**Robot cart for neurosurgery**

**Who needs it and why**
- Neurosurgery departments place electrodes and take biopsies along a planned line. The surgeon drills by hand, and the robot holds the line.
- Product: a six-axis arm with force sensor, face scanner and drill guide, on a wheeled cart with a monitor and keyboard.
- We sell through medical dealers. Their technicians service it on site with hand tools.

**Goals and limits**
- 100 carts a year. This is a premium product: accuracy and safety come before cost.
- Passes an 800 mm doorway with the wheels in any position. At most 1.0 m long without arm and monitor.
- At most 230 kg, pushed by two people.
- Payload 4 kg at the tool flange. Reach at least 500 mm from shoulder to wrist.
- The guide bears 40 N while drilling.
- Error at the target at most 1 mm. Play in the guide may use 0.1 mm of it.
- The push handle bears 500 N downwards.

**Fits with**
- A 2.1 mm drill, whose depth stop bears 190 mm from the target.
- Our head frame, which clamps on two horizontal bars 28 mm in diameter, 260 and 572 mm above the floor. It loads them with 500 N in all, possibly on one bar.
- A 24 inch monitor, VESA 100.
- 230 V mains, at most 1,500 W.

**Use and safety**
- Operating theatre: spills, daily wiping. Whatever guides the drill is autoclaved.
- If mains fails, the arm can still be moved away from the patient.
- After an emergency stop, staff can free the tool by hand, and the arm must not sink.
- IEC 60601-1 applies.

**Our means**
- Assembly hall, electronics bench, and a general machine shop with measuring room.
- Regular suppliers for castings, forgings, plastics, sheet metal, welding, printing, grinding, coating, springs, cable sets and circuit boards.

The designer's answer:

**Holding a line at arm's length**

The 1 mm at the target rules the arm. At 500 mm reach, with some 150 mm of tool beyond the wrist, 5 arc minutes at the first joint already move the guide by 650 × 0.00145 = 0.9 mm. A planetary reducer with that much backlash uses up nearly the whole allowance. I take strain wave reducers at all six joints, each with its own crossed roller output bearing, and absolute encoders on the motors.

A straight arm can't be steered along its own length, so I want the elbow well bent at the required reach. With 305 mm from shoulder to elbow and 300 mm to the wrist, offset by 10, the full reach is 605 mm. At 500 mm the elbow is still bent by about 70°.

The worst pose is the arm stretched out level. I estimate 7 kg for the upper arm, 3 for the elbow, 2.5 for the forearm and 1 for the wrist, which puts about 37 N·m on the shoulder. The payload, centred 70 mm beyond the flange, adds 4 × 9.81 × 0.745 = 29, so 66 N·m in all. A 1.0 N·m servo through 120:1 at 70% efficiency gives 84. The elbow needs about 27 and has 40. Joints 4 and 5 need about 6 and have 9.

Drilling adds 40 N at the guide, 76 mm beyond the flange. The shoulder then carries 66 + 40 × 0.751 = 96 N·m, more than its motor gives continuously. So drilling is done with the pedal up and the brakes set. They hold 1.2 × 120 = 144 N·m at the shoulder, 60 against 45 at the elbow, and 0.27 × 80 = 21.6 against 11.6 at joints 4 and 5, or 13.7 if the drill pushes sideways at the guide's tip. There the 0.18 N·m brake of joint 6 would leave only 5% to spare, and a slip would move the drill in the skull. The small servos' thick tails leave their brakes friction faces from 19 to 23.4 mm across. Pressed as hard as the shoulder's, from 15 to 35.4 mm, these would give 1.2 × (23.4³ − 19³) / (35.4³ − 15³) = 0.17 N·m. So 0.27 takes 1.55 times the pressure, and a magnet that lifts it. Whether that fits in 10 mm of length has to be settled with the brakes' maker; if not, these servos grow longer. The guide's axis crosses that of joint 6, so thrust doesn't turn it. Each brake also stays under its reducer's peak torque.

**Six drives in slim links**

The shoulder servo lies on its axis, inside the upper arm's barrel. I'd like the same at the elbow, but reducer and servo in line are 48 + 81 = 129 mm long. That leaves 13 of the 142 mm over the covers for a second bearing and the cables. A belt puts the servo beside the joint instead. Its pull at peak torque is only 82 / (100 × 0.7) / 0.0191 = 61 N. Joints 1 and 5 get belts too.

Shoulder, upper arm and forearm are forks: one cheek is joined to the reducer, the other carries a hollow trunnion with the support bearing. One bus of loose wires runs from servo to servo through reducers and trunnions, and twists, coils or loops where joints turn. A hose outside would catch on drapes. Only the scanner's and the force sensor's leads stay outside.

The links are sand cast in A356. Milling such hollow, curved shapes from solid would waste most of the block, and 100 a year don't pay for a die. Casting asks for draft, 1.5° on the moving links, and cores that can be supported. The two seats of each forked joint are bored in one set-up. The small wrist is milled from 6061.

**The last 190 mm**

The drill runs in two lands whose outer ends are 110 mm apart. With 0.02 mm of play, and the target 74 mm beyond the tip, it strays by 0.01 + 0.02 × 74/110 = 0.023 mm. The bush has as much play in its guide, so about 0.05 mm together. The bush is hardened 420 stainless, the guide 316. They come apart by hand, and every bore is open at both ends for brush and steam. Camera and projector share one 6.35 mm plate, located by pins and calibrated after tightening.

**Standing still on wheels**

Braked castors alone would let the cart rock on their swivels and tyres. Four electric feet therefore take the weight. Even if the front pair bore everything, each foot would on average see (230 × 9.81 + 500) / 2 = 1,380 N, and each gives 1,500. With the arm out to one side, one foot bears more; that load has to be worked out, and the feet made stronger if it passes 1,500.

The front feet stand 88 mm behind the first axis, because the castors ahead of them swing back to 61. So the arm overhangs. About these feet the stretched arm tips with some 90 N·m, the drill with 34, and the head frame with 500 × 0.276 = 138. I estimate the rest at 170 kg, centred 200 mm behind them: 330 N·m against 262. That is why the base is a 15.88 mm steel plate of about 40 kg. A folded cabinet would be lighter where I need the weight. With a head clamped to the cart, 68 N·m to spare would be too little: 20 kg of steel plates, bolted to the base plate in two stacks just ahead of the rear castors, add 20 × 9.81 × 0.415 = 81 N·m.

Square tubes, 38.1 mm with 4.76 mm walls, join it to the arm plate. The head frame's bars sit in a solid steel beam between both plates, so head and arm share one structure. With 500 N at its tip, a bar carries 54 N·m at its 20 mm spigot, or 74 N/mm² around the M10 thread. The chassis is welded and stress relieved before the arm's seat is faced and reamed, since welding would warp a finished seat.

The outer covers are vacuum formed ABS, 3 mm thick, on cheap one-sided tools. The six arm covers all differ, so they are sintered in PA12. Door, shelves and brackets are laser cut and bent.

**Power, stops and spills**

Mains passes an isolation transformer and a 1,000 W backup supply. Behind that hang controller, computer, monitor and 24 V supply: 800 + 90 + 25 + 75 = 990 W. Arm and feet thus keep working when mains fails.

A safety module watches two stop buttons and the pedal. After a stop, one guarded button frees joints 1, 4, 5 and 6, while the other hand holds the tool and swings it clear. Joints 2 and 3 stay braked, so upper arm and forearm can't sink. A helper frees one of them at a time with a key switch.

Leads enter the deck through slit grommets and rise to their sockets from drip loops.

**Putting it together**

The chassis gets its skirt, castors, ballast, feet and electrics first, then deck and handle. Servos are built on the bench, and the arm from its base outward. The finished arm slides under the deck's front edge onto its plate, where two shoulder screws locate it and four M10 bolts hold it. A hatch in the plate gives access to the first servo and belt. Nose, side panels and door then close the cart, and come off with hand tools. Sensor, scanner, guide and monitor go on last.

**Against the brief**

- 100 a year: met; no piece needs a costly tool.
- Doorway: met, 690 mm with the rear castors swung outwards.
- Length: met, 880 mm from bar tips to castors.
- Mass: about 220 kg estimated, with the ballast; to be weighed, and pushed by two people.
- Payload: met by calculation with estimated link masses. Reach: met, 605 mm.
- 40 N at the guide: met by calculation at shoulder and elbow, with brakes set. Sideways at its tip, joints 4 and 5 would hold 21.6 against 13.7 N·m, under their reducers' 29; open until the brakes' maker confirms them, then to be tested. Their servos may grow longer for these brakes.
- 1 mm at the target: not shown; the reducers' error, their wind-up under 40 N and the scanner's error have to be added up, then tested. Play in the guide: 0.05 mm at nominal sizes; tolerances still to be set must keep both plays together under 0.085 mm.
- Head frame: the bars see 74 N/mm², and 303 stainless yields at 190 or more, but the M10 screw's pull adds to it; its torque has to be set so that both stay below. The feet lift the bars up to 9 mm above 260 and 572; whether the head frame takes that has to be asked. Handle: met; even 500 N on one leg, 153 mm beyond the last bolt, gives 500 × 153 / (14.9 × 12.7² / 6) = 191 of S235's 235 N/mm² at that bolt's hole in the steel bearer below, the weakest place.
- Drill, depth stop and monitor: met. Mains: 990 W leave 510 for losses and battery charging, which the backup supply's maker has to state. That supply has only 10 W to spare.
- Moving after mains failure: provided for, but not shown; the battery has to be sized for the time that clearing the patient takes, and its duration tested.
- Freeing by hand: missed. The force that the geared joints need has to be tested. One hand must hold the tool, and raising the arm takes two people, who bear its weight while joint 2 or 3 is free. If a hand slips, arm or tool falls on the patient, so each freed joint's brake must close by itself once the joint turns faster than a hand would guide it. The release bypasses the controller, which may be what has failed, so the speed limit and a circuit that watches it without the controller have to be worked out; the remaining drop has to be tested.
- Autoclaving: guide, nut, bush and thumb screw are stainless and come apart by hand; cleaning to be tested.
- Spills, daily wiping, tipping and IEC 60601-1: to be tested.
- Cost: not costed.

Some weak spots stay open. The outer leads bear only about one turn of joints 4 and 6 together, which the controller must respect; it can't while they are freed by hand, so the leads need pull-off plugs. The feet have 9 mm of stroke left once they touch the floor; if that doesn't free every castor, they need more. The trunnions of joints 2 and 3 are pressed in at the arm, so the force passes through their bearings and can dent the races. They must become sliding fits with retaining compound before release. The castings have sharp inside corners and thick spots where shrinkage may leave voids. Over a patient I can't leave that, so every casting is X-rayed. Sound corners are still missed: their radii beside servos, belts and cores, and the feeding of the thick spots, have to be worked out with the foundry.

The model that follows has neither the brakes' closing by themselves nor the castings' radii yet, nor the trunnions' sliding fits. The first two guard the patient, so please don't release it before all three are in.

design.py (build123d, millimetres) builds the pieces and their assembly, and ends with product, the parts list, where each made piece names the folder of its shop programs. Its other words: bodies: what moves as one, the first standing still; joins: how the copies of a body hold; joints: a tree, each at 0 in the pose drawn; stops: copies that meet at the end of a range; couples: gears, screws, belts and cables; cables: drawn only; order: each copy with the way it comes from, and how far; show: about six seconds of the product at work; yearly: how many are made in a year; spec: the ratings, loads, sizes and flows of such a product; drives: what moves each axis; tools: tool points with their payload. Part 1 of 5:

FILE: design.py
"""Neurosurgical robot: a six-axis arm with force sensor, face scanner and drill guide on a wheeled cart."""

import math
from bisect import bisect
from collections import namedtuple
from functools import cache
from itertools import accumulate

from build123d import *


class Sizes:
    """A named group of sizes."""

    def __init__(self, **sizes):
        self.__dict__.update(sizes)


# ---------------------------------------------------------------- axes
DECK = 990  # floor to the deck at the arm
J2_UP = 153  # deck to the shoulder axis
BASE_TO_J2 = 345  # mounting face to the shoulder axis
UPPER = 305  # shoulder axis to elbow axis
OFFSET = 10  # elbow axis to the forearm's roll axis
FORE = 300  # elbow axis to wrist centre
WRIST = 70  # wrist centre to the tool flange
MOUNT = DECK + J2_UP - BASE_TO_J2
POSE = dict(J1=-14, J2=19.5, J3=-63, J4=-12, J5=-46.5, J6=30)  # from the upright arm; negative bends are forward
RANGE = dict(J1=(-170, 170), J2=(-120, 120), J3=(-155, 125), J4=(-270, 270), J5=(-120, 120), J6=(-360, 360))
SPEED = dict(J1=90, J2=90, J3=90, J4=150, J5=150, J6=180)  # the drives' own limits on a free-standing cart; near the head the tool keeps to 50 mm/s
PAYLOAD = 4

# ---------------------------------------------------------------- covers of the cart
SKIN = 3  # wall of the formed covers
GAP = 2  # between covers
TAPER = 10  # each side spreads toward the rear by this angle
SLOPE = 7.5  # the body's shoulders rise toward the rear
BODY = Sizes(front=-118, rear=604, top=883, bottom=165, half=138, nose_r=203, rear_r=16, bow_r=400, edge_r=5, seam=5, deck_rim=845, draft=1.3, pivot=860)
PANEL = Sizes(gap=1.5, depth=39, front=-100, rear=617, rear_r=38, blend_front=115, blend_top=42, blend_rear=24, start=15, plinth=27, plinth_top=345, plinth_foot=300)
SPINE = Sizes(tip=-114, half=101, end=426, waist=104, foot=700, foot_half=109, foot_waist=260, foot_end=465, ridge=60, rise=1.3, fall=3, edge_r=7, nose=110, opening=156)
RECESS = Sizes(width=54, depth=20, low=214, high=636, draft=8, edge_r=6)
SKIRT = Sizes(low=141, nose=-127, corner=-97, rear=633, half=181, draft=3, edge_r=8, front_r=100, rear_r=24, screws=((-80, 55), (608, 130)), vent=8)
NOSE_FIX = Sizes(y=90, high=940, low=183, block=18, well=9, seat=-5, rib=1, slot_x=-41, slot=(32, 10))
UNDERBODY = Sizes(front=68, rear=458, inset=5, drop=69, corner_r=25, screws=((170, 75), (260, 190), (350, 110)))
HANDLE = Sizes(d=25.4, front=375, inset=22, knee=597, dip=24, reach=85, bend_r=45, chamfer=3, bolts=(40, 150), spacer=16)
DOOR = Sizes(half=240, low=385, high=843, screws=(410, 810), fan_y=95, fan_z=636, stop_z=790, lip=9, earth=(-90, 430), buttons=(-150, -55), key=55, data=(134, 166), peep=12)
PLINTH = Sizes(half=244, low=152, knee=300, lean=35, top=383, screw_z=370, inlet_y=-120, socket_y=100, row=235, earth=(-60, 200))

# ---------------------------------------------------------------- chassis
THIN, THICK = 1.52, 3.04  # steel sheet
BASE_PLATE = Sizes(t=15.88, inset=8, vents=(505, 75), vent_d=70)
ARM_PLATE = Sizes(t=19.05, stock=25.4, tongue=-82, front=-56, rear=432, half=116, hatch=(-6, 150, 60, 45), leads=(280, 0), leads_d=50)  # its top is faced on the welded chassis
CLAMP = Sizes(x=14, d=16, tall=12, screw_x=-18, t=3)
TUBE = Sizes(side=38.1, wall=4.763, r=7, vent=5)
FLOOR = SKIRT.low + SKIN + BASE_PLATE.t  # top of the base plate
RAIL_TOP = MOUNT - ARM_PLATE.t
PORTALS = dict(front=(-35, 95), middle=(210, 145), rear=(574, 205))  # x and y of the uprights
SHELVES = (380, 550)  # tops of the shelf rails
SHELF = Sizes(half=117, lip=16, screw_y=100)
BEARER = Sizes(w=25.4, t=12.7, front=20, length=190)
BRACKET = Sizes(heights=(280, 670), tall=60, long=76, flange=20, peg=6, peg_z=17, peg_hole=10.6, slide=7)
LUG = Sizes(w=20, t=6.35, rise=34)
BEAM = Sizes(x=-67, t=25.4, w=50.8)
STUD = Sizes(d=28, tip=-188, heights=(260, 572), spigot=20, spigot_l=20, flats=24, flats_l=28, stop=28, clear=32, washer=36, washer_t=6.35)
CASTOR = Sizes(d=125, width=76, wheel=20, trail=40, seats=((-48, -124), (-48, 124), (582, -235), (582, 235)), turns=(-72, -115, -10, 15), clear=44)
JACK = Sizes(d=60, tall=180, flange=92, flange_t=8, pcd=76, ram=25, pad=46, clear=36, lift=66, stroke=75, seats=((88, -140), (88, 140), (426, -200), (426, 200)))  # as far out as the castors' swing allows
BALLAST = Sizes(t=25.4, count=5, plan=[(446, 112), (541, 112), (541, 250), (475, 250), (475, 150), (446, 150)], screws=((508, 130), (508, 230)))  # a stack on each side, between vent, foot and panel bracket
FOOT = Sizes(pad_t=8, hub=18, flats=17, free=12, nut=8.4, engaged=16)  # a spanner winds a foot in by its free thread, which sets the cart back on its castors without power

# ---------------------------------------------------------------- electrics
# A boxed unit on a foot plate with screw ears, and sockets at its front and rear; lower lists those, as (number, at the rear), that have a second one below them.
Unit = namedtuple("Unit", "x y z length width tall front rear screw lower", defaults=[0, 3, ()])
CONTROLLER = Unit(332, 0, SHELVES[0] + THICK, 150, 228, 110, 8, 4, lower=((2, True), (3, True)))
SAFETY = Unit(502, -60, SHELVES[0] + THICK, 60, 104, 100, 3, 5)
CONTACTORS = [Unit(502, y, SHELVES[0] + THICK, 60, 50, 70, 2, 1, lower=((0, False), (1, False))) for y in (25, 85)]
COMPUTER = Unit(325, 0, SHELVES[1] + THICK, 120, 220, 80, 8, 2)
SUPPLY = Unit(486, -60, SHELVES[1] + THICK, 110, 82, 38, 3)
BACKUP = Unit(92, 0, FLOOR, 150, 170, 240, 3, 4, screw=4)
LIMITER = Unit(512, 0, FLOOR, 70, 50, 70, 1, 1, screw=4)
SHELVED = (CONTROLLER, SAFETY, *CONTACTORS, COMPUTER, SUPPLY)
EAR = Sizes(long=20, t=2)
TRANSFORMER = Sizes(x=345, d=190, tall=88)
BOARD = Sizes(x=484, y=52, length=110, width=80, t=2, inset=5, spacer=8, terminals=(-41, -30, -16, 0, 18, 32, 41), row=33)
FAN = Sizes(side=120, t=25, holes=105, bore=116, hub=42, grille=(22, 34, 46), slot=7)
STOP = Sizes(hole=22.5, head=40, stroke=5, side=(130, 760))  # the second stop button stands on the far side panel, by the surgeon
RELEASE = Sizes(side=(45, 660), guard=33, guard_bore=25, guard_tall=25)  # below it and nearer the nose, within an arm's length of the tool
KEY_SWITCH = Sizes(bezel=30, rim=9, face=19, collar=22, tall=42, lug=3, turn=45)
INLET = Sizes(wide=27.5, tall=47.5, screws=40)  # IEC 60320 C14 with switch and fuse
SOCKET_HOLE = 16.2

# ---------------------------------------------------------------- display
POST = Sizes(x=386, d=34.925, wall=3.175, top=1118, flange=84, flange_t=8, hub=52, hub_t=34, pcd=68, socket=28)
MONITOR = Sizes(x=565, y=-83, z=1395, turn=-20, wide=532, tall=325, t=20, back=45, vesa=100, plate_t=4, tilt_y=72, pan_y=106, pan=25, tilt=(-15, 5))  # VESA 100
BOOM = Sizes(collar=46, collar_low=1064, collar_top=1108, elbow=(515, 210), elbow_z=1137, hub=42, pin=16, wide=36, knuckle=54, pivots=((55, 52), (60, 24)), pivot_head=11)
KEYBOARD = Sizes(x=513, y=-20, deep=132, long=300, t=12, pitch=19)
# The grommets are slit, and the deck's holes pass the cords' plugs. Each lead (x, y, diameter) has a bore of its own, which closes on it.
GROMMETS = Sizes(seats=((152, 62), (372, -50)), holes=(17, 30), leads=([(3.5, 0, 4), (-3.5, 0, 4)], [(4, -5, 5), (-5, 4, 5), (-5, -5, 3), (4, 4, 4)]), squeeze=0.3, lip=0.9, post_hole=42)
SEAM = Sizes(gap=2.2, foam=3)  # between nose cover and deck; the strip in it is squeezed by a good quarter
COLLAR = Sizes(bore=42, d=58, tall=12, plug=14)  # a dam round the leads' hole in the arm plate

# ---------------------------------------------------------------- servos
# z = 0 is the mounting face, and the shaft points up.
LARGE = Sizes(name="Large", can=60, flange=79, square=60, flange_t=6, pcd=70, screw=4, slot=3, spigot=40, stator=54, stack=24, ends=4.5, gap=36, bearing=(12, 24, 6), lip=3,
              tail=10, brake=50, brake_l=15, encoder_l=14, tie_pcd=42, tie=3, tie_l=25, cable=5.5, plug=(16, 8, 5, 7), side_plug=7, rear_plug=15, torque=1.0, joints=("J1", "J2", "J3"))
SMALL = Sizes(name="Small", can=41, flange=53, flange_t=4, pcd=47, screw=2.5, slot=0.8, spigot=30, stator=37, stack=12, ends=3.5, gap=26, bearing=(15, 24, 5), lip=2.5,
              tail=14, brake=34, brake_l=10, encoder_l=12, tie_pcd=29, tie=2, tie_l=20, cable=4.5, plug=(14, 6, 4, 3), side_plug=3.5, rear_plug=11, torque=0.16, joints=("J4", "J5", "J6"))
# Through its gearing each brake holds at least twice its joint's load without drilling, and stays under the reducer's peak torque.
BRAKES = {"Large brake": (LARGE, 1.2), "J3 brake": (LARGE, 0.6), "Small brake": (SMALL, 0.27), "J6 brake": (SMALL, 0.18)}
NOSE = dict(J1=10, J2=10, J3=10, J4=14, J5=8, J6=8)  # shaft ends
NOSE_L = 9
END_SCREWS = dict(J2=(4, 12, 3), J6=(2.5, 8, 1.2))  # thread, length and grip of the screw that holds a wave generator on its shaft
COIL_GAP = 1.5  # from the end turns to the can
ENCODER_GAP = 1  # on both sides of the ring
TIE_GRIP = 5  # of the encoder's case under its screws
SQUARE_SPARE = 0.5  # keeps the flats of the flange clear of the can
FLAT = 0.5  # depth of the driving flats
HOLLOW = 11  # bore of the J4 shaft
PHASE_LEAD = 3  # three cores in a glass fibre sleeve
PRESS, GLUE, SLIP, WIDE_SLIP, RING_PRESS = 0.08, 0.06, 0.04, 0.12, 0.02  # on diameter
END_PLAY = 0.25  # behind a fork's support bearing, so that the lengths' tolerances don't clamp the balls
RING_SLIP, SPRING_ROOM = 0.02, 0.8  # a servo's outer rings slide in: the front one is bonded, the rear one floats on a wave spring

# ---------------------------------------------------------------- strain wave reducers and belts
# z = 0 is the back of the flange, and the output face looks up at z = top.
# J1 is the catalogue's hollow unit 25, and J2 has the flange and length of the housed cup unit 25. The slim links take no stock housing, so the gear's maker
# houses a catalogue gear set for each of the others: cup 20 (teeth 50.8 across, 33.5 long), flat 17 (43.2, 12.5 long) and flat 14 (35.6, 11 long). The torques are those sets'.
# Each flat unit has 10 for its output flange with crossed roller bearing and lip seal, then the set, then 3.5 for the input seal; J5 has 4 more for the bearing behind its pulley.
Gear = namedtuple("Gear", "kind size ratio rated peak grams od t pcd n screw body depth neck top out out_t out_pcd out_n out_screw hub bore")
GEARS = dict(
    J1=Gear("hollow", 25, 80, 63, 137, 2050, 115, 9, 102, 12, 4, 90, 27.5, 90, 21, 76, 18, 57, 12, 4, 35, 29),
    J2=Gear("cup", 25, 120, 87, 217, 1900, 107, 10, 96, 10, 5, 86, 35, 80, 17, 70, 13, 54, 8, 6, 26, 9),
    J3=Gear("cup", 20, 100, 40, 82, 950, 80, 6, 72, 10, 3, 0, 0, 65, 48, 50, 12, 36, 8, 5, 20, 0),
    J4=Gear("flat", 17, 80, 11, 29, 520, 72, 6, 64, 8, 3, 56, 12, 56, 16, 46, 10, 28, 8, 3, 24, 10),
    J5=Gear("flat", 17, 80, 11, 29, 460, 64, 9, 57, 6, 2.5, 40, 7.5, 50, 23, 40, 10, 22, 6, 3, 16, 0),
    J6=Gear("flat", 14, 80, 5.4, 16, 350, 53, 23, 47, 4, 2.5, 0, 0, 0, 25, 34, 10, 13, 6, 3, 16, 6))
# A dowel clocks forearm, wrist and tool flange on their reducers. It is pressed into the link on the bench, and slides into the reducer, where it is bonded.
# That of J6 carries the peak torque alone; those of J4 and J5 share it with the screws
OUTPUT_PINS = dict(J4=Sizes(d=3, long=10, r=14, angle=22.5), J5=Sizes(d=4, long=8, r=12, angle=30), J6=Sizes(d=4, long=12, r=13.5, angle=180))
ELBOW_GEAR = Sizes(flats=68, step=24, pilot=24, pilot_l=5)  # the flange's flats clear the cover's screws; angle between its screws; the output's pilot
SEAL = Sizes(wall=3, wide=3, sunk=0.5)
GREASE_PLUG = Sizes(squeeze=1.4, long=6, lead=1.2, head=14, head_t=2)
EFFICIENCY = 0.7
Belt = namedtuple("Belt", "teeth centres")  # HTD 3M, two equal pulleys
BELTS = dict(J1=Belt(48, 96), J3=Belt(40, 141), J5=Belt(20, 99))
HTD = Sizes(pitch=3, wide=6, pulley=8.5, rim=0.8, back=0.8, land=0.38, tooth=1.15)
LINERS = dict(J1=(25.4, 0.9, 78), J4=(9.525, 0.4, 90))  # outside, wall and length of the tubes that guard the cables

# ---------------------------------------------------------------- links
# Rows along each link: z, front edge, rear edge, half width, fullness (2 is round, 8 nearly square).
DRAFT = 1.5
CAST_WALL = 5
SHOULDER_ROWS = [(8, -77, 76, 76, 2), (30, -77, 72, 74, 2.1), (68, -75, 63, 72, 2.7), (108, -66, 56, 72, 4.5), (138, -63, 60, 72, 7), (J2_UP + 62, -62, 62, 72, 8)]
UPPER_ROWS = [(-62, -62, 62, 48, 7), (24, -56, 66, 48, 6), (60, -27, 69, 48, 5), (94, -15, 69, 48, 4.5), (138, -14, 72, 71, 7), (200, -21, 70, 71, 8), (255, -37, 59, 71, 8), (288, -46, 51, 71, 8), (UPPER + 48, -47, 47, 71, 8)]
UPPER_ROOM = [(-55, -55, 55, 24, 6), (24, -49, 60, 25, 6), (60, -21, 63, 39, 5), (94, -9, 64, 43, 5), (138, -9, 67, 44, 7), (225, -14, 66, 44, 7)]
ELBOW_ROWS = [(-46, -46, 46, 46, 6), (30, -46, 52, 46, 5), (95, -40, 54, 45, 3.2), (135, -35, 54, 44, 2.2), (158, -34, 54, 44, 2)]
ELBOW_ROOM = [(-40, -40, 40, 37, 5), (30, -40, 46, 37, 5), (95, -34, 48, 37, 3), (132, -29, 48, 37, 2.2)]
FORE_ROWS = [(160, -41, 41, 59, 7), (250, -43, 43, 59, 8), (FORE + 43, -43, 43, 59, 8)]
FORK_GAP = 1.5
DOWEL_PASS = 1  # the wrist enters its fork this far toward the far cheek, so that its dowel clears the near one
# Across each fork, from the middle: the inner link's face, the floor of the cheek's pocket and the cover's seat; the depth of the servo's threads and of its window.
FORKS = dict(J2=Sizes(inner=49, floor=57, seat=64), J3=Sizes(inner=43, floor=51.5, seat=62, thread=13, window=20), J5=Sizes(inner=28, floor=40, seat=50, thread=6, window=25))
# Support bearing, and its trunnion's pilot, flange, screw circle, screws and bore
TRUNNIONS = dict(J2=Sizes(bearing=(80, 100, 10), pilot=84, flange=102, pcd=93, n=6, screw=4, bore=75),
                 J3=Sizes(bearing=(40, 52, 7), pilot=54, flange=70, pcd=62, n=4, screw=3, bore=32),
                 J5=Sizes(bearing=(40, 50, 6), pilot=51, flange=64, pcd=57, n=3, screw=2.5, bore=35))
TRUNNION_T = 4
# With the arm upright and the far covers off, a gauge pin drops through each fork's cheek into the inner link: that joint's zero
# J4 is zeroed by a straight edge on the machined sides of elbow and forearm, and J6 by the flange's dowel.
ZERO = Sizes(d=3, depth=4, J2=(0, -54.5), J3=(TRUNNIONS["J3"].pcd / 2, 0), J5=(20, 20))
BASE = Sizes(r=69, wall=6, draft=1.2, roof=14, foot_r=88, foot_t=18, bolt_r=76, bolt_angle=60, ledge=43, ledge_l=64, faced=59.5, plate_t=4.76, plate_y=48.5, rib=96, rib_t=14)
FITTED = Sizes(d=8, long=25, m=6, thread=11, head=13, head_t=5.5, angle=45)  # two shoulder screws locate the base on its plate
TURNTABLE = Sizes(d=150, low=-2, top=10, pcd=132, n=8)
# Lug and post stand upright in through holes, which are reamed undersize, so that every m6 pin is tight
OVERRUN = Sizes(r=68, pin=8, hole=7.98, lug=20, lug_low=-11, post=32, over=0.01, buffer=11, buffer_l=8)  # lug and buffered post meet 2 degrees past each end of the first axis' range; the post is hardened and ground oversize to m6
SHOULDER = Sizes(rim=90, rim_low=2, rim_top=13, room=58, ledge=70, crest=(-25, 85), swing=72.5, window=46, channel=30, cover=104, cover_screws=(90, 199, 341), cover_pcd=88,
                 far_cover=112, far_tail=56, far_top=95, far_boss=7, tail_screw=(21, 78))
COIL = Sizes(outer=37, turns=2, start=-115)  # the cable's spiral behind the shoulder's servo
HUB = Sizes(pilot=76, flange=100, face=65, pcd=88, n=6, dowel=6)
INDEX = Sizes(turn=17, z=28, face=72, long=40, tall=18, screws=24)
UPPER_ARM = Sizes(boss=116, wall=12, lean=12.3, clear_front=47, clear_rear=56, cover_low=126, cover_r=38, channel=46, hollow=56, screws=((37.5, -13), (35, 66), (34, 135)))
ELBOW = Sizes(boss=66, gear_boss=94, seat=146, wall=6)
FOREARM = Sizes(floor=168, crotch=238, room=(72, 60), port=36, channel=32, channel_end=230, mount=215, screws=((0, 336), (-35, 266), (35, 266), (-33, 169), (33, 169)))
FORE_COVER = Sizes(crown=69, end_r=8, hollow=48, far_hollow=52)  # the near cover is the deeper one, over the reducer's input bearing and the belt
HAND = Sizes(r=36, nose=57, nose_half=31, collar=61, collar_l=15, edge_r=10, seat=32, back=-23.5, wall=4, port=29)
# At J5 the bus lies in a spiral under the far cover, between a clip in the forearm and a post that turns with the wrist
REEL = Sizes(post=21.5, wall=2.5, floor=17, foot=16, foot_t=2, bridge=4.2, screws=39, tie=31, plane=51, top=55.5, outer=28, turns=1.75, bend=14)
CLIP = Sizes(x=-7, z=234, wide=10, t=1.2, screw=10, end=15)
FACING = 2  # stock on the cast seats inside base and forearm
COVER_WALL = 2.3

# ---------------------------------------------------------------- tool
FLANGE = Sizes(d=50, t=9, pcd=31.5, pilot=20, pilot_l=5.5, pin=5)  # ISO 9409-1-31.5-4-M5
ADAPTER = Sizes(neck=46, neck_l=3, d=78, t=6, pcd=66, pilot=50)
SENSOR = Sizes(d=78, red=32, long=51, seam=9, gland=11)
CARRIER = Sizes(wide=36, block=8, top=10, arm=(-42, -26), knee=26, tongue=18, tongue_l=42, tilt=17, screws=11, screw_x=-4, dowels=(4, -31))
# The guide is a plain stem that a ring nut draws against the carrier. The hardened bush drops into it from the surgeon's side, so that weight and thrust seat its head.
# Stem, nut, bush and thumb screw come apart by hand, and every bore is open at both ends for brush and autoclave. Bushes for other instruments share the stem.
GUIDE = Sizes(d=13, head=18, long=92, spigot=12, spigot_l=16, at=16, pitch=1, relief=10.6, relief_w=2, bore=8, bore_l=68, tip_bore=7, screw_hole=4.5)
GUIDE_NUT = Sizes(d=16, t=4, seat=17)
BUSH = Sizes(head=12, head_t=4, journal=17, play=0.02, drill=2.12, funnel=9, funnel_angle=30, land=21, tip_land=12, window=3.175)  # for a 2.1 mm drill
PIN = Sizes(d=4, long=12, small=3, small_l=10, play=0.02)  # dowels from the adapter to the guide and the optics
DIAMOND = Sizes(over=0.03, under=0.02, land=0.8, flank=30)  # a pin that only clocks what a dowel or spigot centres; its shank is oversize, so that it cannot turn, and its head undersize
SCANNER = Sizes(wide=88, deep=66, top=30, cap=14, bottom=-106, r=12, wall=2.5, clear=14, plate_t=6.35, posts=(23, 34), seam=13, socket=8, waist=10, waist_ends=40, waist_depth=0.8)


# ================================================================ modelling aids
UP = (Align.CENTER, Align.CENTER, Align.MIN)
DOWN = (Align.CENTER, Align.CENTER, Align.MAX)


def sin(degrees):
    return math.sin(math.radians(degrees))


def cos(degrees):
    return math.cos(math.radians(degrees))


def tan(degrees):
    return math.tan(math.radians(degrees))


def outline(points):
    """A flat outline through (x, y) or (x, y, corner radius)."""
    with BuildSketch() as shape:
        area = sum(a[0] * b[1] - b[0] * a[1] for a, b in zip(points, points[1:] + points[:1]))
        Polygon(*[p[:2] for p in (points if area > 0 else points[::-1])], align=None)
        for x, y, *radius in points:
            if radius:
                fillet(shape.vertices().sort_by_distance((x, y, 0))[0], radius[0])
    return shape.sketch


def section(z, front, rear, half, n, slope):
    """A link's outline at z. Both halves lean in from the parting at y = 0 by slope, the draft."""
    x, reach, edges = (front + rear) / 2, (rear - front) / 2, []
    lean = min(slope * half, 0.6 * reach)
    turns = [k * math.pi / 400 for k in range(401)]
    rise = [abs(math.sin(t)) ** (2 / n) if 0 < k < 400 else 0 for k, t in enumerate(turns)]
    for high in (half, -half):
        fine = [Vector(x + (reach - lean * r) * math.copysign(abs(math.cos(t)) ** (2 / n), math.cos(t)), high * r, z) for t, r in zip(turns, rise)]
        run = [0, *accumulate((b - a).length for a, b in zip(fine, fine[1:]))]
        spots = [(bisect(run, s := run[-1] * k / 16) - 1, s) for k in range(1, 16)]
        points = [fine[0], *(fine[i] + (fine[i + 1] - fine[i]) * ((s - run[i]) / (run[i + 1] - run[i])) for i, s in spots), fine[-1]]
        ways = [Vector(-lean, way * high, 0).normalized() * (run[-1] / 16) for way in (1, -1)]
        edges.append(Edge.make_spline(points, ways, parameters=list(range(17)), scale=False))
    return Wire(edges)


def barrel(row, way):
    """Rows that close a link's end round its joint axis."""
    z, front, rear, half, n = row
    x, r = (front + rear) / 2, (rear - front) / 2
    return [(z + way * r * (1 - math.sqrt(1 - f * f)), x - r * f, x + r * f, half * (1 - 1.3 * (1 - f) ** 5), n) for f in (0.12, 0.2, 0.3, 0.4, 0.5, 0.6, 0.7, 0.8, 0.87, 0.93, 0.97, 0.99, 1)]


def even(rows):
    """Rows at even steps, on curves that pass through the given ones and never overshoot them."""
    steps = [math.hypot(b[0] - a[0], max(abs(v - u) for u, v in zip(a[1:4], b[1:4]))) for a, b in zip(rows, rows[1:])]
    rates = [[(v - u) / h for u, v in zip(a, b)] for a, b, h in zip(rows, rows[1:], steps)]
    slopes = [rates[0], *([2 * p * q / (p + q) if p * q > 0 else 0 for p, q in zip(a, b)] for a, b in zip(rates, rates[1:])), rates[-1]]
    out, count = [], min(max(round(sum(steps) / 13), 16), 40)
    for i in range(count):
        s, k = i * sum(steps) / (count - 1), 0
        while k < len(steps) - 1 and s > steps[k]:
            s, k = s - steps[k], k + 1
        t, h = s / steps[k], steps[k]
        out.append([(1 + 2 * t) * (1 - t) ** 2 * a + t * (1 - t) ** 2 * h * p + t * t * (3 - 2 * t) * b + t * t * (t - 1) * h * q for a, b, p, q in zip(rows[k], rows[k + 1], slopes[k], slopes[k + 1])])
    return out


def sculpt(rows, round_start=False, round_end=False):
    """A smooth solid through a link's rows."""
    rows = even((barrel(rows[0], 1) if round_start else rows[:1]) + rows[1:-1] + (barrel(rows[-1], -1)[::-1] if round_end else rows[-1:]))
    beside = [(rows[max(k - 1, 0)], rows[min(k + 1, len(rows) - 1)]) for k in range(len(rows))]
    steep = [min(math.hypot(1, max(abs(b[1] - a[1]), abs(b[2] - a[2])) / (b[0] - a[0])), 4) for a, b in beside]
    return Solid.make_loft([section(*row, tan(DRAFT) * s) for row, s in zip(rows, steep)])


# A machined hole or bore. Each place lies in its mouth, with z pointing out of the material.
# Through: "drill", "ream", "tap", "open" (a milled bore). Blind: "blind tap", "blind ream", "sink" (flat floor), "fit" (an H7 seat with a lead-in).
Cut = namedtuple("Cut", "kind places d depth")
PITCH = {2: 0.4, 2.5: 0.45, 3: 0.5, 4: 0.7, 5: 0.8, 6: 1, 8: 1.25, 10: 1.5, 12: 1.75}
CLEAR = {2: 2.4, 2.5: 2.9, 3: 3.4, 4: 4.5, 5: 5.5, 6: 6.6, 8: 9, 10: 11}
ROOMY = {4: 5.5, 5: 6.5, 8: 10.5}  # take up the tolerances of the welded chassis and the formed covers
HEAD = {2: 3.8, 2.5: 4.5, 3: 5.5, 4: 7, 5: 8.5, 6: 10, 8: 13, 10: 16}
KEY = {2: 1.5, 2.5: 2, 3: 2.5, 4: 3, 5: 4, 6: 5, 8: 6, 10: 8}
LEAD_IN = 0.5
REAM_ROOM = 0.7
FLIP = Rot(180, 0, 0)


def tap_drill(d):
    return round(d - PITCH[d], 2) if d < 4 else round(d - PITCH[d] + 0.01, 1)


def drill(cuts):
    """Takes the holes out of the part that is being built."""
    for kind, places, d, depth in cuts:
        with Locations(*places):
            Cylinder(d / 2, depth, align=DOWN, mode=Mode.SUBTRACT)
            if kind == "blind tap":
                Cylinder(tap_drill(d) / 2, depth + 2 * PITCH[d], align=DOWN, mode=Mode.SUBTRACT)
            if kind == "blind ream":  # the drill goes ahead of the reamer
                Cylinder(d / 2 - 0.1, depth + REAM_ROOM, align=DOWN, mode=Mode.SUBTRACT)
                with Locations((0, 0, -depth - REAM_ROOM)):
                    Cone(0, d / 2 - 0.1, (d / 2 - 0.1) * tan(20), align=DOWN, mode=Mode.SUBTRACT)
            if kind == "fit":
                Cone(d / 2 - LEAD_IN, d / 2 + LEAD_IN, 2 * LEAD_IN, align=DOWN, mode=Mode.SUBTRACT)


def counterbored(places, d, grip, sunk):
    """Clearance holes under heads that bear at places, sunk this far below the face."""
    return [Cut("sink", lift(places, sunk), HEAD[d] + 1, sunk), Cut("drill", places, CLEAR[d], grip)]


def ring(pcd, n, z=0, start=0, down=False):
    return [Rot(0, 0, start + 360 * k / n) * Pos(pcd / 2, 0, z) * (FLIP if down else Location()) for k in range(n)]


def lift(places, by):
    return [place * Pos(0, 0, by) for place in places]


def within(frame, places):
    return [frame * place for place in places]


def near(x, z, y):
    """A place on a link's near side, y from its middle, looking out."""
    return Pos(x, -y, z) * Rot(90, 0, 0)


def far(x, z, y):
    return Pos(x, y, z) * Rot(-90, 0, 0)


def rearward(x, y, z):
    return Pos(x, y, z) * Rot(0, 90, 0)


def forward(x, y, z):
    return Pos(x, y, z) * Rot(0, -90, 0)


def chamfered(profile):
    """(radius, z) points of a turned profile given as (diameter, z) or (diameter, z, chamfer)."""
    points, out = [Vector(p[0] / 2, p[1]) for p in profile], []
    for k, p in enumerate(points):
        ends = [p + (q - p).normalized() * profile[k][2] for q in (points[k - 1], points[(k + 1) % len(points)])] if profile[k][2:] else [p]
        out += [(round(e.X, 4), round(e.Y, 4)) for e in ends]
    return [p for k, p in enumerate(out) if p != out[k - 1]]


def turned(profile, cuts=()):
    with BuildPart() as part:
        revolve(Plane.XZ * outline(chamfered(profile)), Axis.Z)
        drill(cuts)
    return part.part


def sleeve(outside, bore, low, high):
    return turned([(bore, low), (outside, low), (outside, high), (bore, high)])


def flatted(d):
    """A shaft's section with its driving flat toward +x."""
    with BuildSketch() as shape:
        Circle(d / 2)
        with Locations((d - FLAT, 0)):
            Rectangle(d, d, mode=Mode.SUBTRACT)
    return shape.sketch


# A sheet piece: a flat face on z = 0 with its holes, and flanges bent from its edges.
# A flange is a sheet of its own that stands on the edge from a to b, with y away from the bend; a positive angle folds up.
Sheet = namedtuple("Sheet", "t face flanges cuts", defaults=((), ()))
Flange = namedtuple("Flange", "a b angle sheet")


def folded(sheet):
    """Bends have an inside radius of one thickness."""
    t = sheet.t
    with BuildPart() as part:
        extrude(sheet.face, amount=t, dir=(0, 0, 1))
        for a, b, angle, flange in sheet.flanges:
            edge = Vector(*b) - Vector(*a)
            hinge = Axis((*a, 2 * t if angle > 0 else -t), edge if angle > 0 else -edge)
            revolve(Face(Wire.make_polygon([(*a, 0), (*b, 0), (*b, t), (*a, t)])), hinge, abs(angle))
            add((Plane(origin=(*a, 0), x_dir=edge, z_dir=(0, 0, 1)) * folded(flange)).rotate(hinge, abs(angle)))
        drill(sheet.cuts)
    return part.part


def disc(d, x=0, y=0):
    with BuildSketch() as shape:
        with Locations((x, y)):
            Circle(d / 2)
    return shape.sketch


def slot(long, wide):
    with BuildSketch() as shape:
        SlotOverall(long, wide)
    return shape.sketch


def centred_rect(long, wide, r):
    with BuildSketch() as shape:
        RectangleRounded(long, wide, r)
    return shape.sketch


def pierced(face, *holes):
    """A flat face less round holes (x, y, d) and other sketches."""
    with BuildSketch() as shape:
        add(face)
        for hole in holes:
            if isinstance(hole, tuple):
                with Locations(hole[:2]):
                    Circle(hole[2] / 2, mode=Mode.SUBTRACT)
            else:
                add(hole, mode=Mode.SUBTRACT)
    return shape.sketch


def panel_rect(x0, y0, x1, y1, r=0, all_round=False):
    """A rectangle whose two corners at y1, or all four, are rounded."""
    high, low = (r,) if r else (), (r,) if r and all_round else ()
    return outline([(x0, y0, *low), (x1, y0, *low), (x1, y1, *high), (x0, y1, *high)])


def both_sides(points):
    """Each (x, y, ...) and its mirror image across the cart."""
    return [(x, s * y, *rest) for x, y, *rest in points for s in (-1, 1)]


def symmetric(points):
    """A closed outline from the points of its far half."""
    return outline(points + [(x, -y, *r) for x, y, *r in points[::-1] if y])


# ================================================================ frames of the links, as posed
SHOULDER_AT = Pos(0, 0, DECK) * Rot(0, 0, POSE["J1"])
UPPER_AT = SHOULDER_AT * Pos(0, 0, J2_UP) * Rot(0, POSE["J2"], 0)
ELBOW_AT = UPPER_AT * Pos(0, 0, UPPER) * Rot(0, POSE["J3"], 0)
FORE_AT = ELBOW_AT * Pos(OFFSET, 0, 0) * Rot(0, 0, POSE["J4"])
WRIST_AT = FORE_AT * Pos(0, 0, FORE) * Rot(0, POSE["J5"], 0)
TOOL_AT = WRIST_AT * Pos(0, 0, WRIST) * Rot(0, 0, POSE["J6"])
BASE_AT = Pos(0, 0, MOUNT)
SLOPE_AT = Pos(0, 0, BODY.top) * Rot(0, -SLOPE, 0)  # z = 0 is the sloping top of the body
MONITOR_AT = Pos(MONITOR.x, MONITOR.y, MONITOR.z) * Rot(0, 0, MONITOR.turn)


# ================================================================ standard parts
@cache
def make_cap_screw(d, length):  # ISO 4762
    with BuildPart() as screw:
        add(turned([(0, -length), (d, -length, 0.1 * d), (d, 0), (HEAD[d], 0), (HEAD[d], d, 0.08 * d), (0, d)]))
        with BuildSketch(Plane.XY.offset(d)):
            RegularPolygon(KEY[d] / 2, 6, major_radius=False)
        extrude(amount=-0.55 * d, mode=Mode.SUBTRACT)
    return screw.part


@cache
def make_button_screw(d, length):  # ISO 7380
    with BuildPart() as screw:
        add(turned([(0, -length), (d, -length, 0.1 * d), (d, 0), (1.9 * d, 0), (1.9 * d, 0.08 * d), (1.55 * d, 0.35 * d), (0.85 * d, 0.55 * d), (0, 0.55 * d)]))
        with BuildSketch(Plane.XY.offset(0.55 * d)):
            RegularPolygon(0.3125 * d, 6, major_radius=False)
        extrude(amount=-0.33 * d, mode=Mode.SUBTRACT)
    return screw.part


@cache
def make_set_screw(d, length):  # ISO 4026
    with BuildPart() as screw:
        add(turned([(0, -length), (d, -length, 0.12 * d), (d, 0), (0, 0)]))
        with BuildSketch():
            RegularPolygon(d / 4, 6, major_radius=False)
        extrude(amount=-0.45 * d, mode=Mode.SUBTRACT)
    return screw.part


@cache
def make_nut(d, flats, tall):  # ISO 4032
    with BuildPart() as nut:
        with BuildSketch():
            RegularPolygon(flats / 2, 6, major_radius=False)
            Circle(d / 2, mode=Mode.SUBTRACT)
        extrude(amount=tall)
    return nut.part


@cache
def make_insert():  # heat-set, M3 x 4
    return sleeve(4, 3, -4, 0)


@cache
def make_dowel(d, length):  # ISO 2338 and ISO 8734
    return turned([(0, 0), (d, 0, 0.1 * d), (d, length, 0.1 * d), (0, length)])


def make_diamond_pin(d, length):
    """Its round shank lies below z = 0. Its head is relieved along x, and bears on two lands."""
    shank, head, half, x = d + DIAMOND.over, d - DIAMOND.under, length / 2, DIAMOND.land / 2
    y = math.sqrt((head / 2) ** 2 - x ** 2)
    with BuildPart() as pin:
        add(turned([(0, -half), (shank, -half, 0.1 * d), (shank, 0), (head, 0), (head, half, LEAD_IN), (0, half)]))
        with BuildSketch():
            with PolarLocations(0, 2):
                add(outline([(x, -d), (d, -d), (d, d), (x, d), (x, y), (x + y * tan(DIAMOND.flank), 0), (x, -y)]))
        extrude(amount=half, mode=Mode.SUBTRACT)
    return pin.part


def make_shoulder_screw():  # ISO 7379
    s = FITTED
    with BuildPart() as screw:
        add(turned([(0, -s.long - s.thread), (s.m, -s.long - s.thread, 0.6), (s.m, -s.long), (s.d - 0.02, -s.long, 0.3), (s.d - 0.02, 0), (s.head, 0), (s.head, s.head_t, 0.5), (0, s.head_t)]))
        with BuildSketch(Plane.XY.offset(s.head_t)):
            RegularPolygon(s.d / 4, 6, major_radius=False)
        extrude(amount=-3.3, mode=Mode.SUBTRACT)
    return screw.part


def race(d, width):
    """The balls are drawn as a ridge on the outer ring, which runs in the inner ring's groove"""
    return [(d, 0), (d, 0.3 * width), (d - 0.3 * width, 0.5 * width), (d, 0.7 * width), (d, width)]


@cache
def make_inner_ring(bore, outside, width):
    return turned([(bore, width), (bore, 0), *race(bore + (outside - bore) / 3 - 0.1, width)])


@cache
def make_outer_ring(bore, outside, width):
    return turned([(outside, width, 0.3), (outside, 0, 0.3), *race(bore + (outside - bore) / 3 + 0.1, width)])


# ================================================================ covers of the cart
def shoulder_z(x, inset=0):
    """Height of the body's sloping top at x."""
    return BODY.top + x * tan(SLOPE) - inset / cos(SLOPE)


def side_y(x, inset=0):
    """Half width of the blue body at x."""
    return BODY.half + x * tan(TAPER) - inset / cos(TAPER)


def panel_outline(angle, inset, bottom):
    """The side panel's outline where its rounded border has turned through angle."""
    front, top, rear = [inset + (blend - inset) * (1 - cos(angle)) - blend * (1 - cos(PANEL.start)) for blend in (PANEL.blend_front, PANEL.blend_top, PANEL.blend_rear)]
    u0, u1, lean = PANEL.front + front, PANEL.rear - rear, rear * 0.3
    return outline([
        (u0, bottom), (u1 + PANEL.plinth, bottom), (u1 + PANEL.plinth, PANEL.plinth_foot - lean, 45 - rear), (u1, PANEL.plinth_top - lean, 20 + rear),
        (u1, shoulder_z(u1 * cos(TAPER), top), PANEL.rear_r - (top + rear) / 2), (u0, shoulder_z(u0 * cos(TAPER), top), BODY.nose_r - (top + front) / 2)])


def panel_body(inset, bottom=BODY.bottom):
    """The solid side panel, rim on z = 0, less inset all over."""
    full = PANEL.depth / (1 - sin(PANEL.start))
    angles = [PANEL.start - 8 + (98 - PANEL.start) * k / 7 for k in range(8)]
    with BuildPart() as body:
        loft([Pos(0, 0, (full - inset) * sin(a) - full * sin(PANEL.start)) * panel_outline(a, inset, bottom) for a in angles])
    return body.part


@cache
def make_side_panel():
    with BuildPart() as panel:
        add(panel_body(0))
        add(panel_body(SKIN, BODY.bottom - 10), mode=Mode.SUBTRACT)
        split(bisect_by=Plane.XY)
    return panel.part


SIDE_STOP_IN, RELEASE_IN = [Pos(-along, z, PANEL.depth) for along, z in (STOP.side, RELEASE.side)]


def far_panel_cuts():
    return [Cut("drill", [SIDE_STOP_IN, RELEASE_IN], STOP.hole, 2 * SKIN)]


def make_far_side_panel():
    with BuildPart() as panel:
        add(mirror(make_side_panel(), Plane.YZ, mode=Mode.PRIVATE))
        drill(far_panel_cuts())
    return panel.part


PANEL_AT = {s: Pos(0, s * (BODY.half + PANEL.gap), 0) * Rot(0, 0, s * TAPER + 90 + 90 * s) * Rot(90, 0, 0) for s in (-1, 1)}


def spine_plan(half, waist, end, inset):
    """Plan of the raised spine: a blunt nose round the arm, then spreading flanks and a round end."""
    tip, half, end, widest = SPINE.tip + inset, half - inset, end - inset, end - SPINE.nose
    waist -= inset * math.hypot(1, (SPINE.foot_waist - SPINE.waist) / (DECK - SPINE.foot))
    with BuildSketch() as plan:
        with BuildLine() as far_half:
            Bezier((tip, 0), (tip, half * 0.42), (tip * 0.55, half - 3), (0, half))
            Bezier((0, half), (120, half + 6), (220, waist), (widest, waist))
            Bezier((widest, waist), (end - 40, waist), (end, waist * 0.6), (end, 0))
            mirror(far_half.line, Plane.XZ)
        make_face()
    return plan.sketch


def wedge(inset, front, rear):
    return symmetric([(x, side_y(x, inset)) for x in (front, rear)])


@cache
def spine_body(inset):
    s, top = SPINE, DECK - inset
    with BuildPart() as spine:
        loft([Pos(0, 0, s.foot) * spine_plan(s.foot_half, s.foot_waist, s.foot_end, inset), Pos(0, 0, DECK + 1) * spine_plan(s.half, s.waist, s.end, inset)], ruled=True)
        roof = [(s.foot_end + 20, top - (s.foot_end + 20 - s.ridge) * tan(s.fall)), (s.ridge, top, 600 - inset), (s.tip - 20, top - (s.ridge - s.tip + 20) * tan(s.rise))]
        extrude(Plane.XZ * outline([(s.tip - 20, 600), (s.foot_end + 20, 600), *roof]), amount=400, both=True, mode=Mode.INTERSECT)
        fillet([e for e in spine.edges() if e.bounding_box().min.Z > DECK - 40 and e.bounding_box().size.X > 1], s.edge_r - inset)
        extrude(wedge(12, -200, 580), amount=DECK + 50, mode=Mode.INTERSECT)
    return spine.part


def roof_z(x):
    """Height of the spine's top behind its ridge."""
    return DECK - (x - SPINE.ridge) * tan(SPINE.fall)


def blue_body(inset, low, draft):
    """The solid body between the side panels from low upward, less inset all over."""
    spread, reach = (BODY.pivot - low) * tan(draft), 300
    rear = lambda z: BODY.rear - inset + (BODY.pivot - z) * tan(draft)
    corner = rear(shoulder_z(BODY.rear, inset))
    with BuildPart() as body:
        profiles = []
        for y in (-reach, 0, reach):
            front = BODY.front + inset + y * y / (2 * BODY.bow_r)
            profiles.append(Plane.XZ.offset(y) * outline([(front, 0), (rear(0), 0), (corner, shoulder_z(corner, inset), BODY.rear_r - inset), (front, shoulder_z(front, inset), BODY.nose_r - inset)]))
        loft(profiles)
        extrude(Pos(0, 0, low) * wedge(inset - spread, -200, 700), amount=DECK - low, taper=draft, mode=Mode.INTERSECT)
        fillet([e for e in body.edges() if abs(e.center().Y) > 50 and e.center().Z > low + 1], BODY.edge_r - inset)
        add(spine_body(inset))
        split(bisect_by=Plane.XY.offset(low))
    return body.part


@cache
def nose_body(inset):
    """The front of the blue body with the recess round the studs."""
    r, floor = RECESS, BODY.front + RECESS.depth + inset
    grow = 2 * (inset - r.depth * tan(r.draft))
    with BuildPart() as nose:
        add(blue_body(inset, BODY.bottom - 20 - inset, 0))
        extrude(forward(floor, 0, (r.low + r.high) / 2) * slot(r.high - r.low + grow, r.width + grow), amount=r.depth + 10, taper=-r.draft, mode=Mode.SUBTRACT)
        inside = [e for e in nose.edges() if abs(e.center().Y) < r.width and r.low - 10 < e.center().Z < r.high + 10 and e.bounding_box().size.X < 5]
        fillet([e for e in inside if e.center().X < floor - 1], r.edge_r - inset)
        fillet([e for e in inside if e.center().X > floor - 1], r.edge_r - SKIN + inset)
    return nose.part


@cache
def deck_body(inset):
    return blue_body(inset, BODY.deck_rim - 20 - inset, BODY.draft)


NOSE_WELLS = [forward(NOSE_FIX.seat, s * NOSE_FIX.y, NOSE_FIX.high) for s in (-1, 1)]
NOSE_LUGS = [Pos(BODY.front + NOSE_FIX.y ** 2 / (2 * BODY.bow_r), s * NOSE_FIX.y, NOSE_FIX.low) * Rot(0, 0, -s * math.degrees(math.atan(NOSE_FIX.y / BODY.bow_r))) * forward(0, 0, 0) for s in (-1, 1)]
ARM_OPENING = Cut("open", [Pos(0, 0, DECK + 1)], SPINE.opening, 4 * SKIN)


def nose_cuts():
    return [ARM_OPENING, Cut("open", [forward(BODY.front + RECESS.depth, 0, z) for z in STUD.heights], STUD.clear, 2 * SKIN),
            Cut("drill", lift(NOSE_LUGS, 0.5), ROOMY[4], 2 * SKIN)]


def well_slot():
    """Lays the screw's well bare; it is cut from the side, which leaves no feather edge."""
    return Plane.XZ * Pos(NOSE_FIX.slot_x, NOSE_FIX.high) * slot(*NOSE_FIX.slot)


def make_nose_cover():
    with BuildPart() as cover:
        add(nose_body(0))
        add(nose_body(SKIN), mode=Mode.SUBTRACT)
        split(bisect_by=Plane.YZ.offset(BODY.seam - GAP / 2), keep=Keep.BOTTOM)
        split(bisect_by=Plane.XY.offset(BODY.bottom))
        extrude(well_slot(), amount=BODY.half, both=True, mode=Mode.SUBTRACT)
        drill(nose_cuts())
    return cover.part


def nose_block(well):
    """Bonded behind a screw's well in the nose cover."""
    grip = NOSE_FIX.rib - NOSE_FIX.seat
    with BuildPart() as block:
        add(well * sleeve(NOSE_FIX.block, 0, -grip, 80))
        add(spine_body(SKIN), mode=Mode.INTERSECT)
        drill([Cut("sink", lift([well], 70), NOSE_FIX.well, 70), Cut("drill", [well], CLEAR[4], grip)])
    return block.part


def make_nose_block():
    return nose_block(NOSE_WELLS[0])


def make_far_nose_block():
    return nose_block(NOSE_WELLS[1])


# Each leg of the handle, on the sloping top: x runs rearward along the leg from its front end.
LEG_AT = {s: SLOPE_AT * Pos(HANDLE.front, s * side_y(HANDLE.front, HANDLE.inset), 0) * Rot(0, 0, s * TAPER) for s in (-1, 1)}
*GROMMET_AT, POST_GROMMET_AT = [Pos(x, y, roof_z(x)) * Rot(0, SPINE.fall, 0) for x, y in (*GROMMETS.seats, (POST.x, 0))]


def handle_bolts(z):
    return [leg * Pos(x, 0, z) for leg in LEG_AT.values() for x in HANDLE.bolts]

def deck_cuts():
    return [ARM_OPENING, Cut("open", [Pos(POST.x, 0, roof_z(POST.x) + 2)], GROMMETS.post_hole, 3 * SKIN), Cut("drill", GROMMET_AT[:1], GROMMETS.holes[0], 2 * SKIN),
            Cut("open", [Pos(GROMMET_AT[1].position) * Pos(0, 0, 2)], GROMMETS.holes[1], 3 * SKIN), Cut("drill", handle_bolts(0), HANDLE.spacer + 1, 2 * SKIN)]


DECK_FRONT = BODY.seam - GAP / 2 + SEAM.gap


@cache
def make_deck():
    with BuildPart() as deck:
        add(deck_body(0))
        add(deck_body(SKIN), mode=Mode.SUBTRACT)
        split(bisect_by=Plane.YZ.offset(DECK_FRONT))
        split(bisect_by=Plane.XY.offset(BODY.deck_rim))
        drill(deck_cuts())
    return deck.part


def make_grommet(hole, passes):
    """Drawn free: its lip is squeezed on the deck, and its bores on what passes them."""
    lip = -GROMMETS.lip
    profile = [(0, 2), (hole + 5, 2, 0.8), (hole + 5, lip), (hole, lip), (hole, -SKIN), (hole + 3, -SKIN), (hole, -SKIN - 2), (0, -SKIN - 2)]
    return turned(profile, [Cut("drill", [Pos(x, y, 2)], d - GROMMETS.squeeze, SKIN + 4) for x, y, d in passes])


def make_seam_strip(side):
    """Stuck on the deck's front edge; the nose cover squeezes it into the seam."""
    with BuildPart() as strip:
        extrude(make_deck().faces().filter_by(Plane.YZ).group_by(Axis.X)[0].sort_by(Axis.Y)[side], amount=SEAM.foam, dir=(-1, 0, 0))
    return strip.part


def make_handle_spacer():
    """Carries the bolt's pull through the deck, which would creep under it. It is bedded in silicone, which seals the hole."""
    return sleeve(HANDLE.spacer, 8.4, -SKIN, 0)


def handle_corners():
    """The centre line runs along one leg, dips at the knee, crosses behind the cart and returns."""
    h, knee = HANDLE, (HANDLE.knee - HANDLE.front) / cos(TAPER)
    near_half, far_half = [[(leg * p).position for p in (Pos(0, 0, h.d / 2), Pos(knee, 0, h.d / 2), Pos(knee + h.reach * cos(h.dip), 0, h.d / 2 - h.reach * sin(h.dip)))] for leg in LEG_AT.values()]
    return near_half + far_half[::-1]


def handle_cuts():
    return [Cut("blind tap", [bolt * FLIP for bolt in handle_bolts(0)], 8, 16)]


def make_handle():
    corners = handle_corners()
    with BuildPart() as handle:
        with BuildLine() as path:
            FilletPolyline(*corners, radius=HANDLE.bend_r)
        sweep(Plane(origin=corners[0], z_dir=corners[1] - corners[0]) * disc(HANDLE.d), path.wire())
        chamfer([e for face in handle.faces().filter_by(GeomType.PLANE) for e in face.edges()], HANDLE.chamfer)
        drill(handle_cuts())
    return handle.part


def skirt_y(x, inset=0):
    return SKIRT.half + x * tan(TAPER) - inset / cos(TAPER)


def skirt_plan(inset):
    s = SKIRT
    with BuildSketch() as plan:
        add(symmetric([(s.nose, 0, BODY.bow_r), (s.corner, skirt_y(s.corner), s.front_r), (s.rear, skirt_y(s.rear), s.rear_r)]))
        if inset:
            offset(amount=-inset)
    return plan.sketch


def skirt_body(inset, over=0):
    """The solid pan, less inset all over, and carried on past its rim by over."""
    rim = BODY.bottom - GAP
    with BuildPart() as pan:
        extrude(Pos(0, 0, rim + over) * skirt_plan(inset - over * tan(SKIRT.draft)), amount=SKIRT.low + inset - rim - over, taper=SKIRT.draft)
        fillet(pan.faces().sort_by(Axis.Z)[0].edges(), SKIRT.edge_r - inset)
    return pan.part


def from_below(points, z):
    return [Pos(x, y, z) * FLIP for x, y in points]


def skirt_cuts():
    z = SKIRT.low
    vents = [at * hole for at in from_below(both_sides([BASE_PLATE.vents]), z) for hole in [Location(), *ring(26, 6), *ring(52, 12)]]
    return [Cut("open", from_below(CASTOR.seats, z), CASTOR.clear, SKIN), Cut("open", from_below(JACK.seats, z), JACK.clear, SKIN), Cut("drill", vents, SKIRT.vent, SKIN),
            Cut("drill", from_below(both_sides(SKIRT.screws + UNDERBODY.screws), z), ROOMY[5], SKIN)]


def make_skirt():
    with BuildPart() as skirt:
        add(skirt_body(0))
        add(skirt_body(SKIN, 1), mode=Mode.SUBTRACT)
        drill(skirt_cuts())
    return skirt.part


# ================================================================ servos
def stations(servo):
    """Heights along a servo, from the mounting face down."""
    width = servo.bearing[2]
    front = -servo.lip - width
    stack = front - 1 - servo.ends
    shield = stack - servo.stack - servo.ends - 1
    back = shield - width - 2
    return Sizes(front=front, stack=stack, shield=shield, back=back, brake=back - servo.brake_l, end=back - servo.brake_l - servo.encoder_l)


def servo_of(joint):
    return LARGE if joint in LARGE.joints else SMALL


def flange_screws(servo, z=0, down=False):
    return ring(servo.pcd, 4, z, 45, down)


def tie_screws(servo, z):
    return ring(servo.tie_pcd, 3, z, 0, down=True)


def lead_way(servo, z):
    """Where the stator's and the brake's leads pass shield and brake."""
    return Pos(-servo.tie_pcd / 2 - 0.5, 0, z) * FLIP


def can_profile(servo):
    z, outside = stations(servo), servo.bearing[1] + RING_SLIP
    seat, stator = servo.stator + 1, servo.stator + GLUE
    return [(outside - 4, -1.5), (servo.spigot, -1.5), (servo.spigot, 0, 0.3), (servo.flange, 0, 0.3), (servo.flange, -servo.flange_t, 0.3), (servo.can, -servo.flange_t), (servo.can, z.back, 0.4),
            (seat, z.back, 0.4), (seat, z.shield), (stator, z.shield), (stator, z.stack), (servo.stator - 2, z.stack), (servo.stator - 2, z.front), (outside, z.front, 0.4), (outside, -servo.lip), (outside - 4, -servo.lip)]


def can_slots(servo):
    """The flange's slots run along the belt: a jig pulls the servo to the belt's tension, which is checked with a meter."""
    with BuildSketch() as slots:
        with Locations(*[screw.position for screw in flange_screws(servo)]):
            SlotOverall(CLEAR[servo.screw] + servo.slot, CLEAR[servo.screw])
    return slots.sketch


@cache
def make_large_can():
    with BuildPart() as can:
        add(turned(can_profile(LARGE)))
        extrude(can_slots(LARGE), amount=-LARGE.flange_t, mode=Mode.SUBTRACT)
        with PolarLocations((LARGE.square + SQUARE_SPARE) / 2 + 10, 4):  # the flange is squared
            Box(20, LARGE.flange, 4 * LARGE.flange_t, mode=Mode.SUBTRACT)
    return can.part


@cache
def make_small_can():
    with BuildPart() as can:
        add(turned(can_profile(SMALL)))
        extrude(can_slots(SMALL), amount=-SMALL.flange_t, mode=Mode.SUBTRACT)
    return can.part


def shield_profile(servo):
    z, outside, width = stations(servo), servo.bearing[1] + RING_SLIP, servo.bearing[2]
    d = servo.stator + 1 + PRESS
    return [(outside, z.shield, 0.4), (d, z.shield, 0.2), (d, z.back, 0.3), (outside - 4, z.back), (outside - 4, z.shield - width - SPRING_ROOM), (outside, z.shield - width - SPRING_ROOM)]


def shield_cuts(servo):
    z = stations(servo)
    return [Cut("tap", tie_screws(servo, z.back), servo.tie, z.shield - z.back), Cut("drill", [lead_way(servo, z.back)], PHASE_LEAD + 1.2, z.shield - z.back)]


@cache
def make_large_shield():
    return turned(shield_profile(LARGE), shield_cuts(LARGE))


@cache
def make_small_shield():
    return turned(shield_profile(SMALL), shield_cuts(SMALL))


@cache
def make_wave_spring():
    """Drawn as it lies, squeezed between the shield's lip and the outer ring."""
    outside = LARGE.bearing[1] - 0.4
    return sleeve(outside, outside - 3.4, -SPRING_ROOM, 0)


@cache
def make_phase_bush(servo):
    """Lines the shield's hole, shut in between windings and brake."""
    z = stations(servo)
    return sleeve(PHASE_LEAD + 1.2 - SLIP, PHASE_LEAD + 0.2, z.back - z.shield - 1, 0)


def shaft_profile(joint):
    servo = servo_of(joint)
    z, (bore, _, width) = stations(servo), servo.bearing
    hole, nose, seat, land, tail, end = HOLLOW * (joint == "J4"), NOSE[joint] - 0.02, bore + 0.01, bore + 2.5, servo.tail - 0.02, z.brake - 4
    return [(hole, NOSE_L), (nose, NOSE_L, 0.4), (nose, -1), (seat, -1, 0.3), (seat, z.front), (land, z.front), (land, z.front - 2), (land + 3, z.front - 2), (land + 3, z.stack), (land, z.stack),
            (land, z.shield, 0.3), (seat, z.shield), (seat, z.shield - width - 1, 0.3), (tail, z.shield - width - 1), (tail, end, 0.4), (hole, end)]


def shaft_flats(joint):
    """Diameter, from and to of the flats that drive the pulley or wave generator, and the brake and encoder."""
    servo = servo_of(joint)
    return [(NOSE[joint], 0, NOSE_L), (servo.tail, stations(servo).brake - 4, stations(servo).back)]


def shaft_cuts(joint):
    """The solid shafts are tapped for a wave generator's end screw."""
    if joint == "J4":
        return []
    d, length, grip = END_SCREWS["J2" if servo_of(joint) is LARGE else "J6"]
    return [Cut("blind tap", [Pos(0, 0, NOSE_L)], d, math.ceil(length - grip + 1))]


def servo_shaft(joint):
    with BuildPart() as shaft:
        add(turned(shaft_profile(joint), shaft_cuts(joint)))
        for d, low, high in shaft_flats(joint):
            with Locations((d / 2 - FLAT + 1, 0, low)):
                Box(2, d, high - low, align=UP, mode=Mode.SUBTRACT)
    return shaft.part


@cache
def make_large_shaft():
    return servo_shaft("J1")


def make_hollow_shaft():
    return servo_shaft("J4")


@cache
def make_small_shaft():
    return servo_shaft("J5")


def coil_slots(servo):
    with BuildSketch() as slots:
        with PolarLocations((servo.stator + servo.gap) / 4 - 0.5, 12):
            Circle((servo.stator - servo.gap) / 4 - 1.1)
    return slots.sketch


@cache
def make_stator(servo):
    z = stations(servo).stack
    with BuildPart() as stack:
        add(sleeve(servo.stator, servo.gap, z - servo.stack, z))
        extrude(Pos(0, 0, z) * coil_slots(servo), amount=-servo.stack, mode=Mode.SUBTRACT)
    return stack.part


@cache
def make_windings(servo):
    z = stations(servo).stack
    with BuildPart() as coils:
        extrude(Pos(0, 0, z) * coil_slots(servo), amount=-servo.stack)
        for low in (z, z - servo.stack - servo.ends):
            add(sleeve(servo.stator - 2 - 2 * COIL_GAP, servo.gap + 0.6, low, low + servo.ends))
    return coils.part


@cache
def make_rotor(servo):
    z, outside = stations(servo).stack, servo.gap - 1
    with BuildPart() as rotor:
        add(sleeve(outside, servo.bearing[0] + 2.5 + GLUE, z - servo.stack, z))
        with PolarLocations(outside / 2, 10):  # gaps between the magnets
            Box(3, 1, -4 * z + 2 * servo.stack, mode=Mode.SUBTRACT)
    return rotor.part


@cache
def make_brake(servo):
    z = stations(servo)
    with BuildPart() as brake:
        add(sleeve(servo.brake, servo.tail + 5, z.brake, z.back))
        add(sleeve(servo.tie_pcd - servo.tie - 3, 0, z.back - 5.2, z.back - 1.8), mode=Mode.SUBTRACT)
        drill([Cut("drill", tie_screws(servo, z.brake), CLEAR[servo.tie] + 0.2, servo.brake_l), Cut("drill", [lead_way(servo, z.brake)], PHASE_LEAD + 0.4, servo.brake_l)])
    return brake.part


def on_tail(servo, profile):
    """A turned part with the bore of the shaft's flatted tail."""
    with BuildPart() as part:
        add(turned(profile))
        extrude(flatted(servo.tail), amount=stations(servo).end, mode=Mode.SUBTRACT)
    return part.part


@cache
def make_brake_disc(servo):
    """The friction disc rides on a hub that is bonded on the flat over the whole length of the brake."""
    z, hub, outside = stations(servo), servo.tail + 4, servo.tie_pcd - servo.tie - 3.6
    end = z.brake - ENCODER_GAP
    return on_tail(servo, [(0, z.back), (hub, z.back), (hub, z.back - 2), (outside, z.back - 2), (outside, z.back - 5), (hub, z.back - 5), (hub, end), (0, end)])


def side_socket(servo):
    return Pos(-servo.brake / 2, 0, stations(servo).brake - servo.side_plug) * Rot(0, -90, 0) * Rot(0, 0, 90)


def rear_socket(servo):
    return Rot(0, 0, 60) * Pos(servo.rear_plug, 0, stations(servo).end) * FLIP * Rot(0, 0, 90)


def plug_plan(servo, grip=0):
    """One corner is cut off as a key."""
    x, y = servo.plug[0] / 2 - 0.5 + grip, servo.plug[1] / 2 - 0.5 + grip
    return outline([(-x, -y), (x, -y), (x, y - 1.5), (x - 1.5, y), (-x, y)])


@cache
def make_bus_plug(servo):
    wide, thick, deep, proud = servo.plug
    with BuildPart() as plug:
        extrude(plug_plan(servo, 0.02), amount=-deep)
        extrude(centred_rect(wide, thick, 1), amount=proud)
    return plug.part


@cache
def make_encoder(servo):
    """The encoder's metal case also holds the joint's driver board, with two sockets that pass the bus on."""
    z, room = stations(servo), servo.tail + 8 + 2 * ENCODER_GAP
    floor = z.brake - 3 - 2 * ENCODER_GAP
    with BuildPart() as case:
        add(turned([(HOLLOW, z.end), (servo.brake, z.end, 0.5), (servo.brake, z.brake), (room, z.brake), (room, floor), (HOLLOW, floor)]))
        drill(counterbored(tie_screws(servo, z.brake - TIE_GRIP), servo.tie, TIE_GRIP, servo.encoder_l - TIE_GRIP))
        for socket in (side_socket(servo), rear_socket(servo)):
            extrude(socket * plug_plan(servo), amount=-servo.plug[2], mode=Mode.SUBTRACT)
    return case.part


@cache
def make_encoder_ring(servo):
    """Bonded on the tail against the brake's hub."""
    face = stations(servo).brake - ENCODER_GAP
    return on_tail(servo, [(0, face), (servo.tail + 8, face), (servo.tail + 8, face - 3), (0, face - 3)])


TIE_IN = Pos(0, 0, stations(LARGE).stack - 14)


def make_cable_tie(core, cable):
    """Holds the bus on the shoulder servo's can or on the wrist's reel, with which it turns, clear of the trunnion."""
    def loop(grow):
        with BuildSketch() as hull:
            big, small, apart = core / 2 + grow, cable / 2 + grow, (core + cable) / 2
            turn = math.degrees(math.acos((big - small) / apart))
            Circle(big)
            add(disc(2 * small, -apart))
            add(symmetric([(-big * cos(turn), big * sin(turn)), (-apart - small * cos(turn), small * sin(turn))]))
        return hull.sketch

    with BuildPart() as tie:
        extrude(pierced(loop(1), loop(0)), amount=3.6)
    return tie.part


# ================================================================ reducers and belts
def gear_screws(joint, z=0, down=False):
    gear = GEARS[joint]
    if joint == "J3":  # between the flats
        return [screw for k in range(gear.n // 2) for screw in ring(gear.pcd, 2, z, (k - gear.n // 4) * ELBOW_GEAR.step, down)]
    return ring(gear.pcd, gear.n, z, 180 / gear.n, down)


def flange_plan(joint, grow=0):
    with BuildSketch() as plan:
        Circle(GEARS[joint].od / 2 + grow)
        if joint == "J3":
            Rectangle(2 * GEARS[joint].od, ELBOW_GEAR.flats + 2 * grow, mode=Mode.INTERSECT)
            fillet(plan.vertices(), 6.5 + grow)
    return plan.sketch


def make_input_seal(joint):
    """Its lip runs on the wave generator's hub, and keeps the grease from motor, brake and belt."""
    gear = GEARS[joint]
    return sleeve(gear.hub + 2 * SEAL.wall, gear.hub, SEAL.sunk - gear.depth, SEAL.sunk + SEAL.wide - gear.depth)


def output_screws(joint, z=0, down=False):
    gear = GEARS[joint]
    return ring(gear.out_pcd, gear.out_n, z, 0, down)


def output_pin(joint, z=0):
    pin = OUTPUT_PINS[joint]
    return Rot(0, 0, pin.angle) * Pos(pin.r, 0, z)
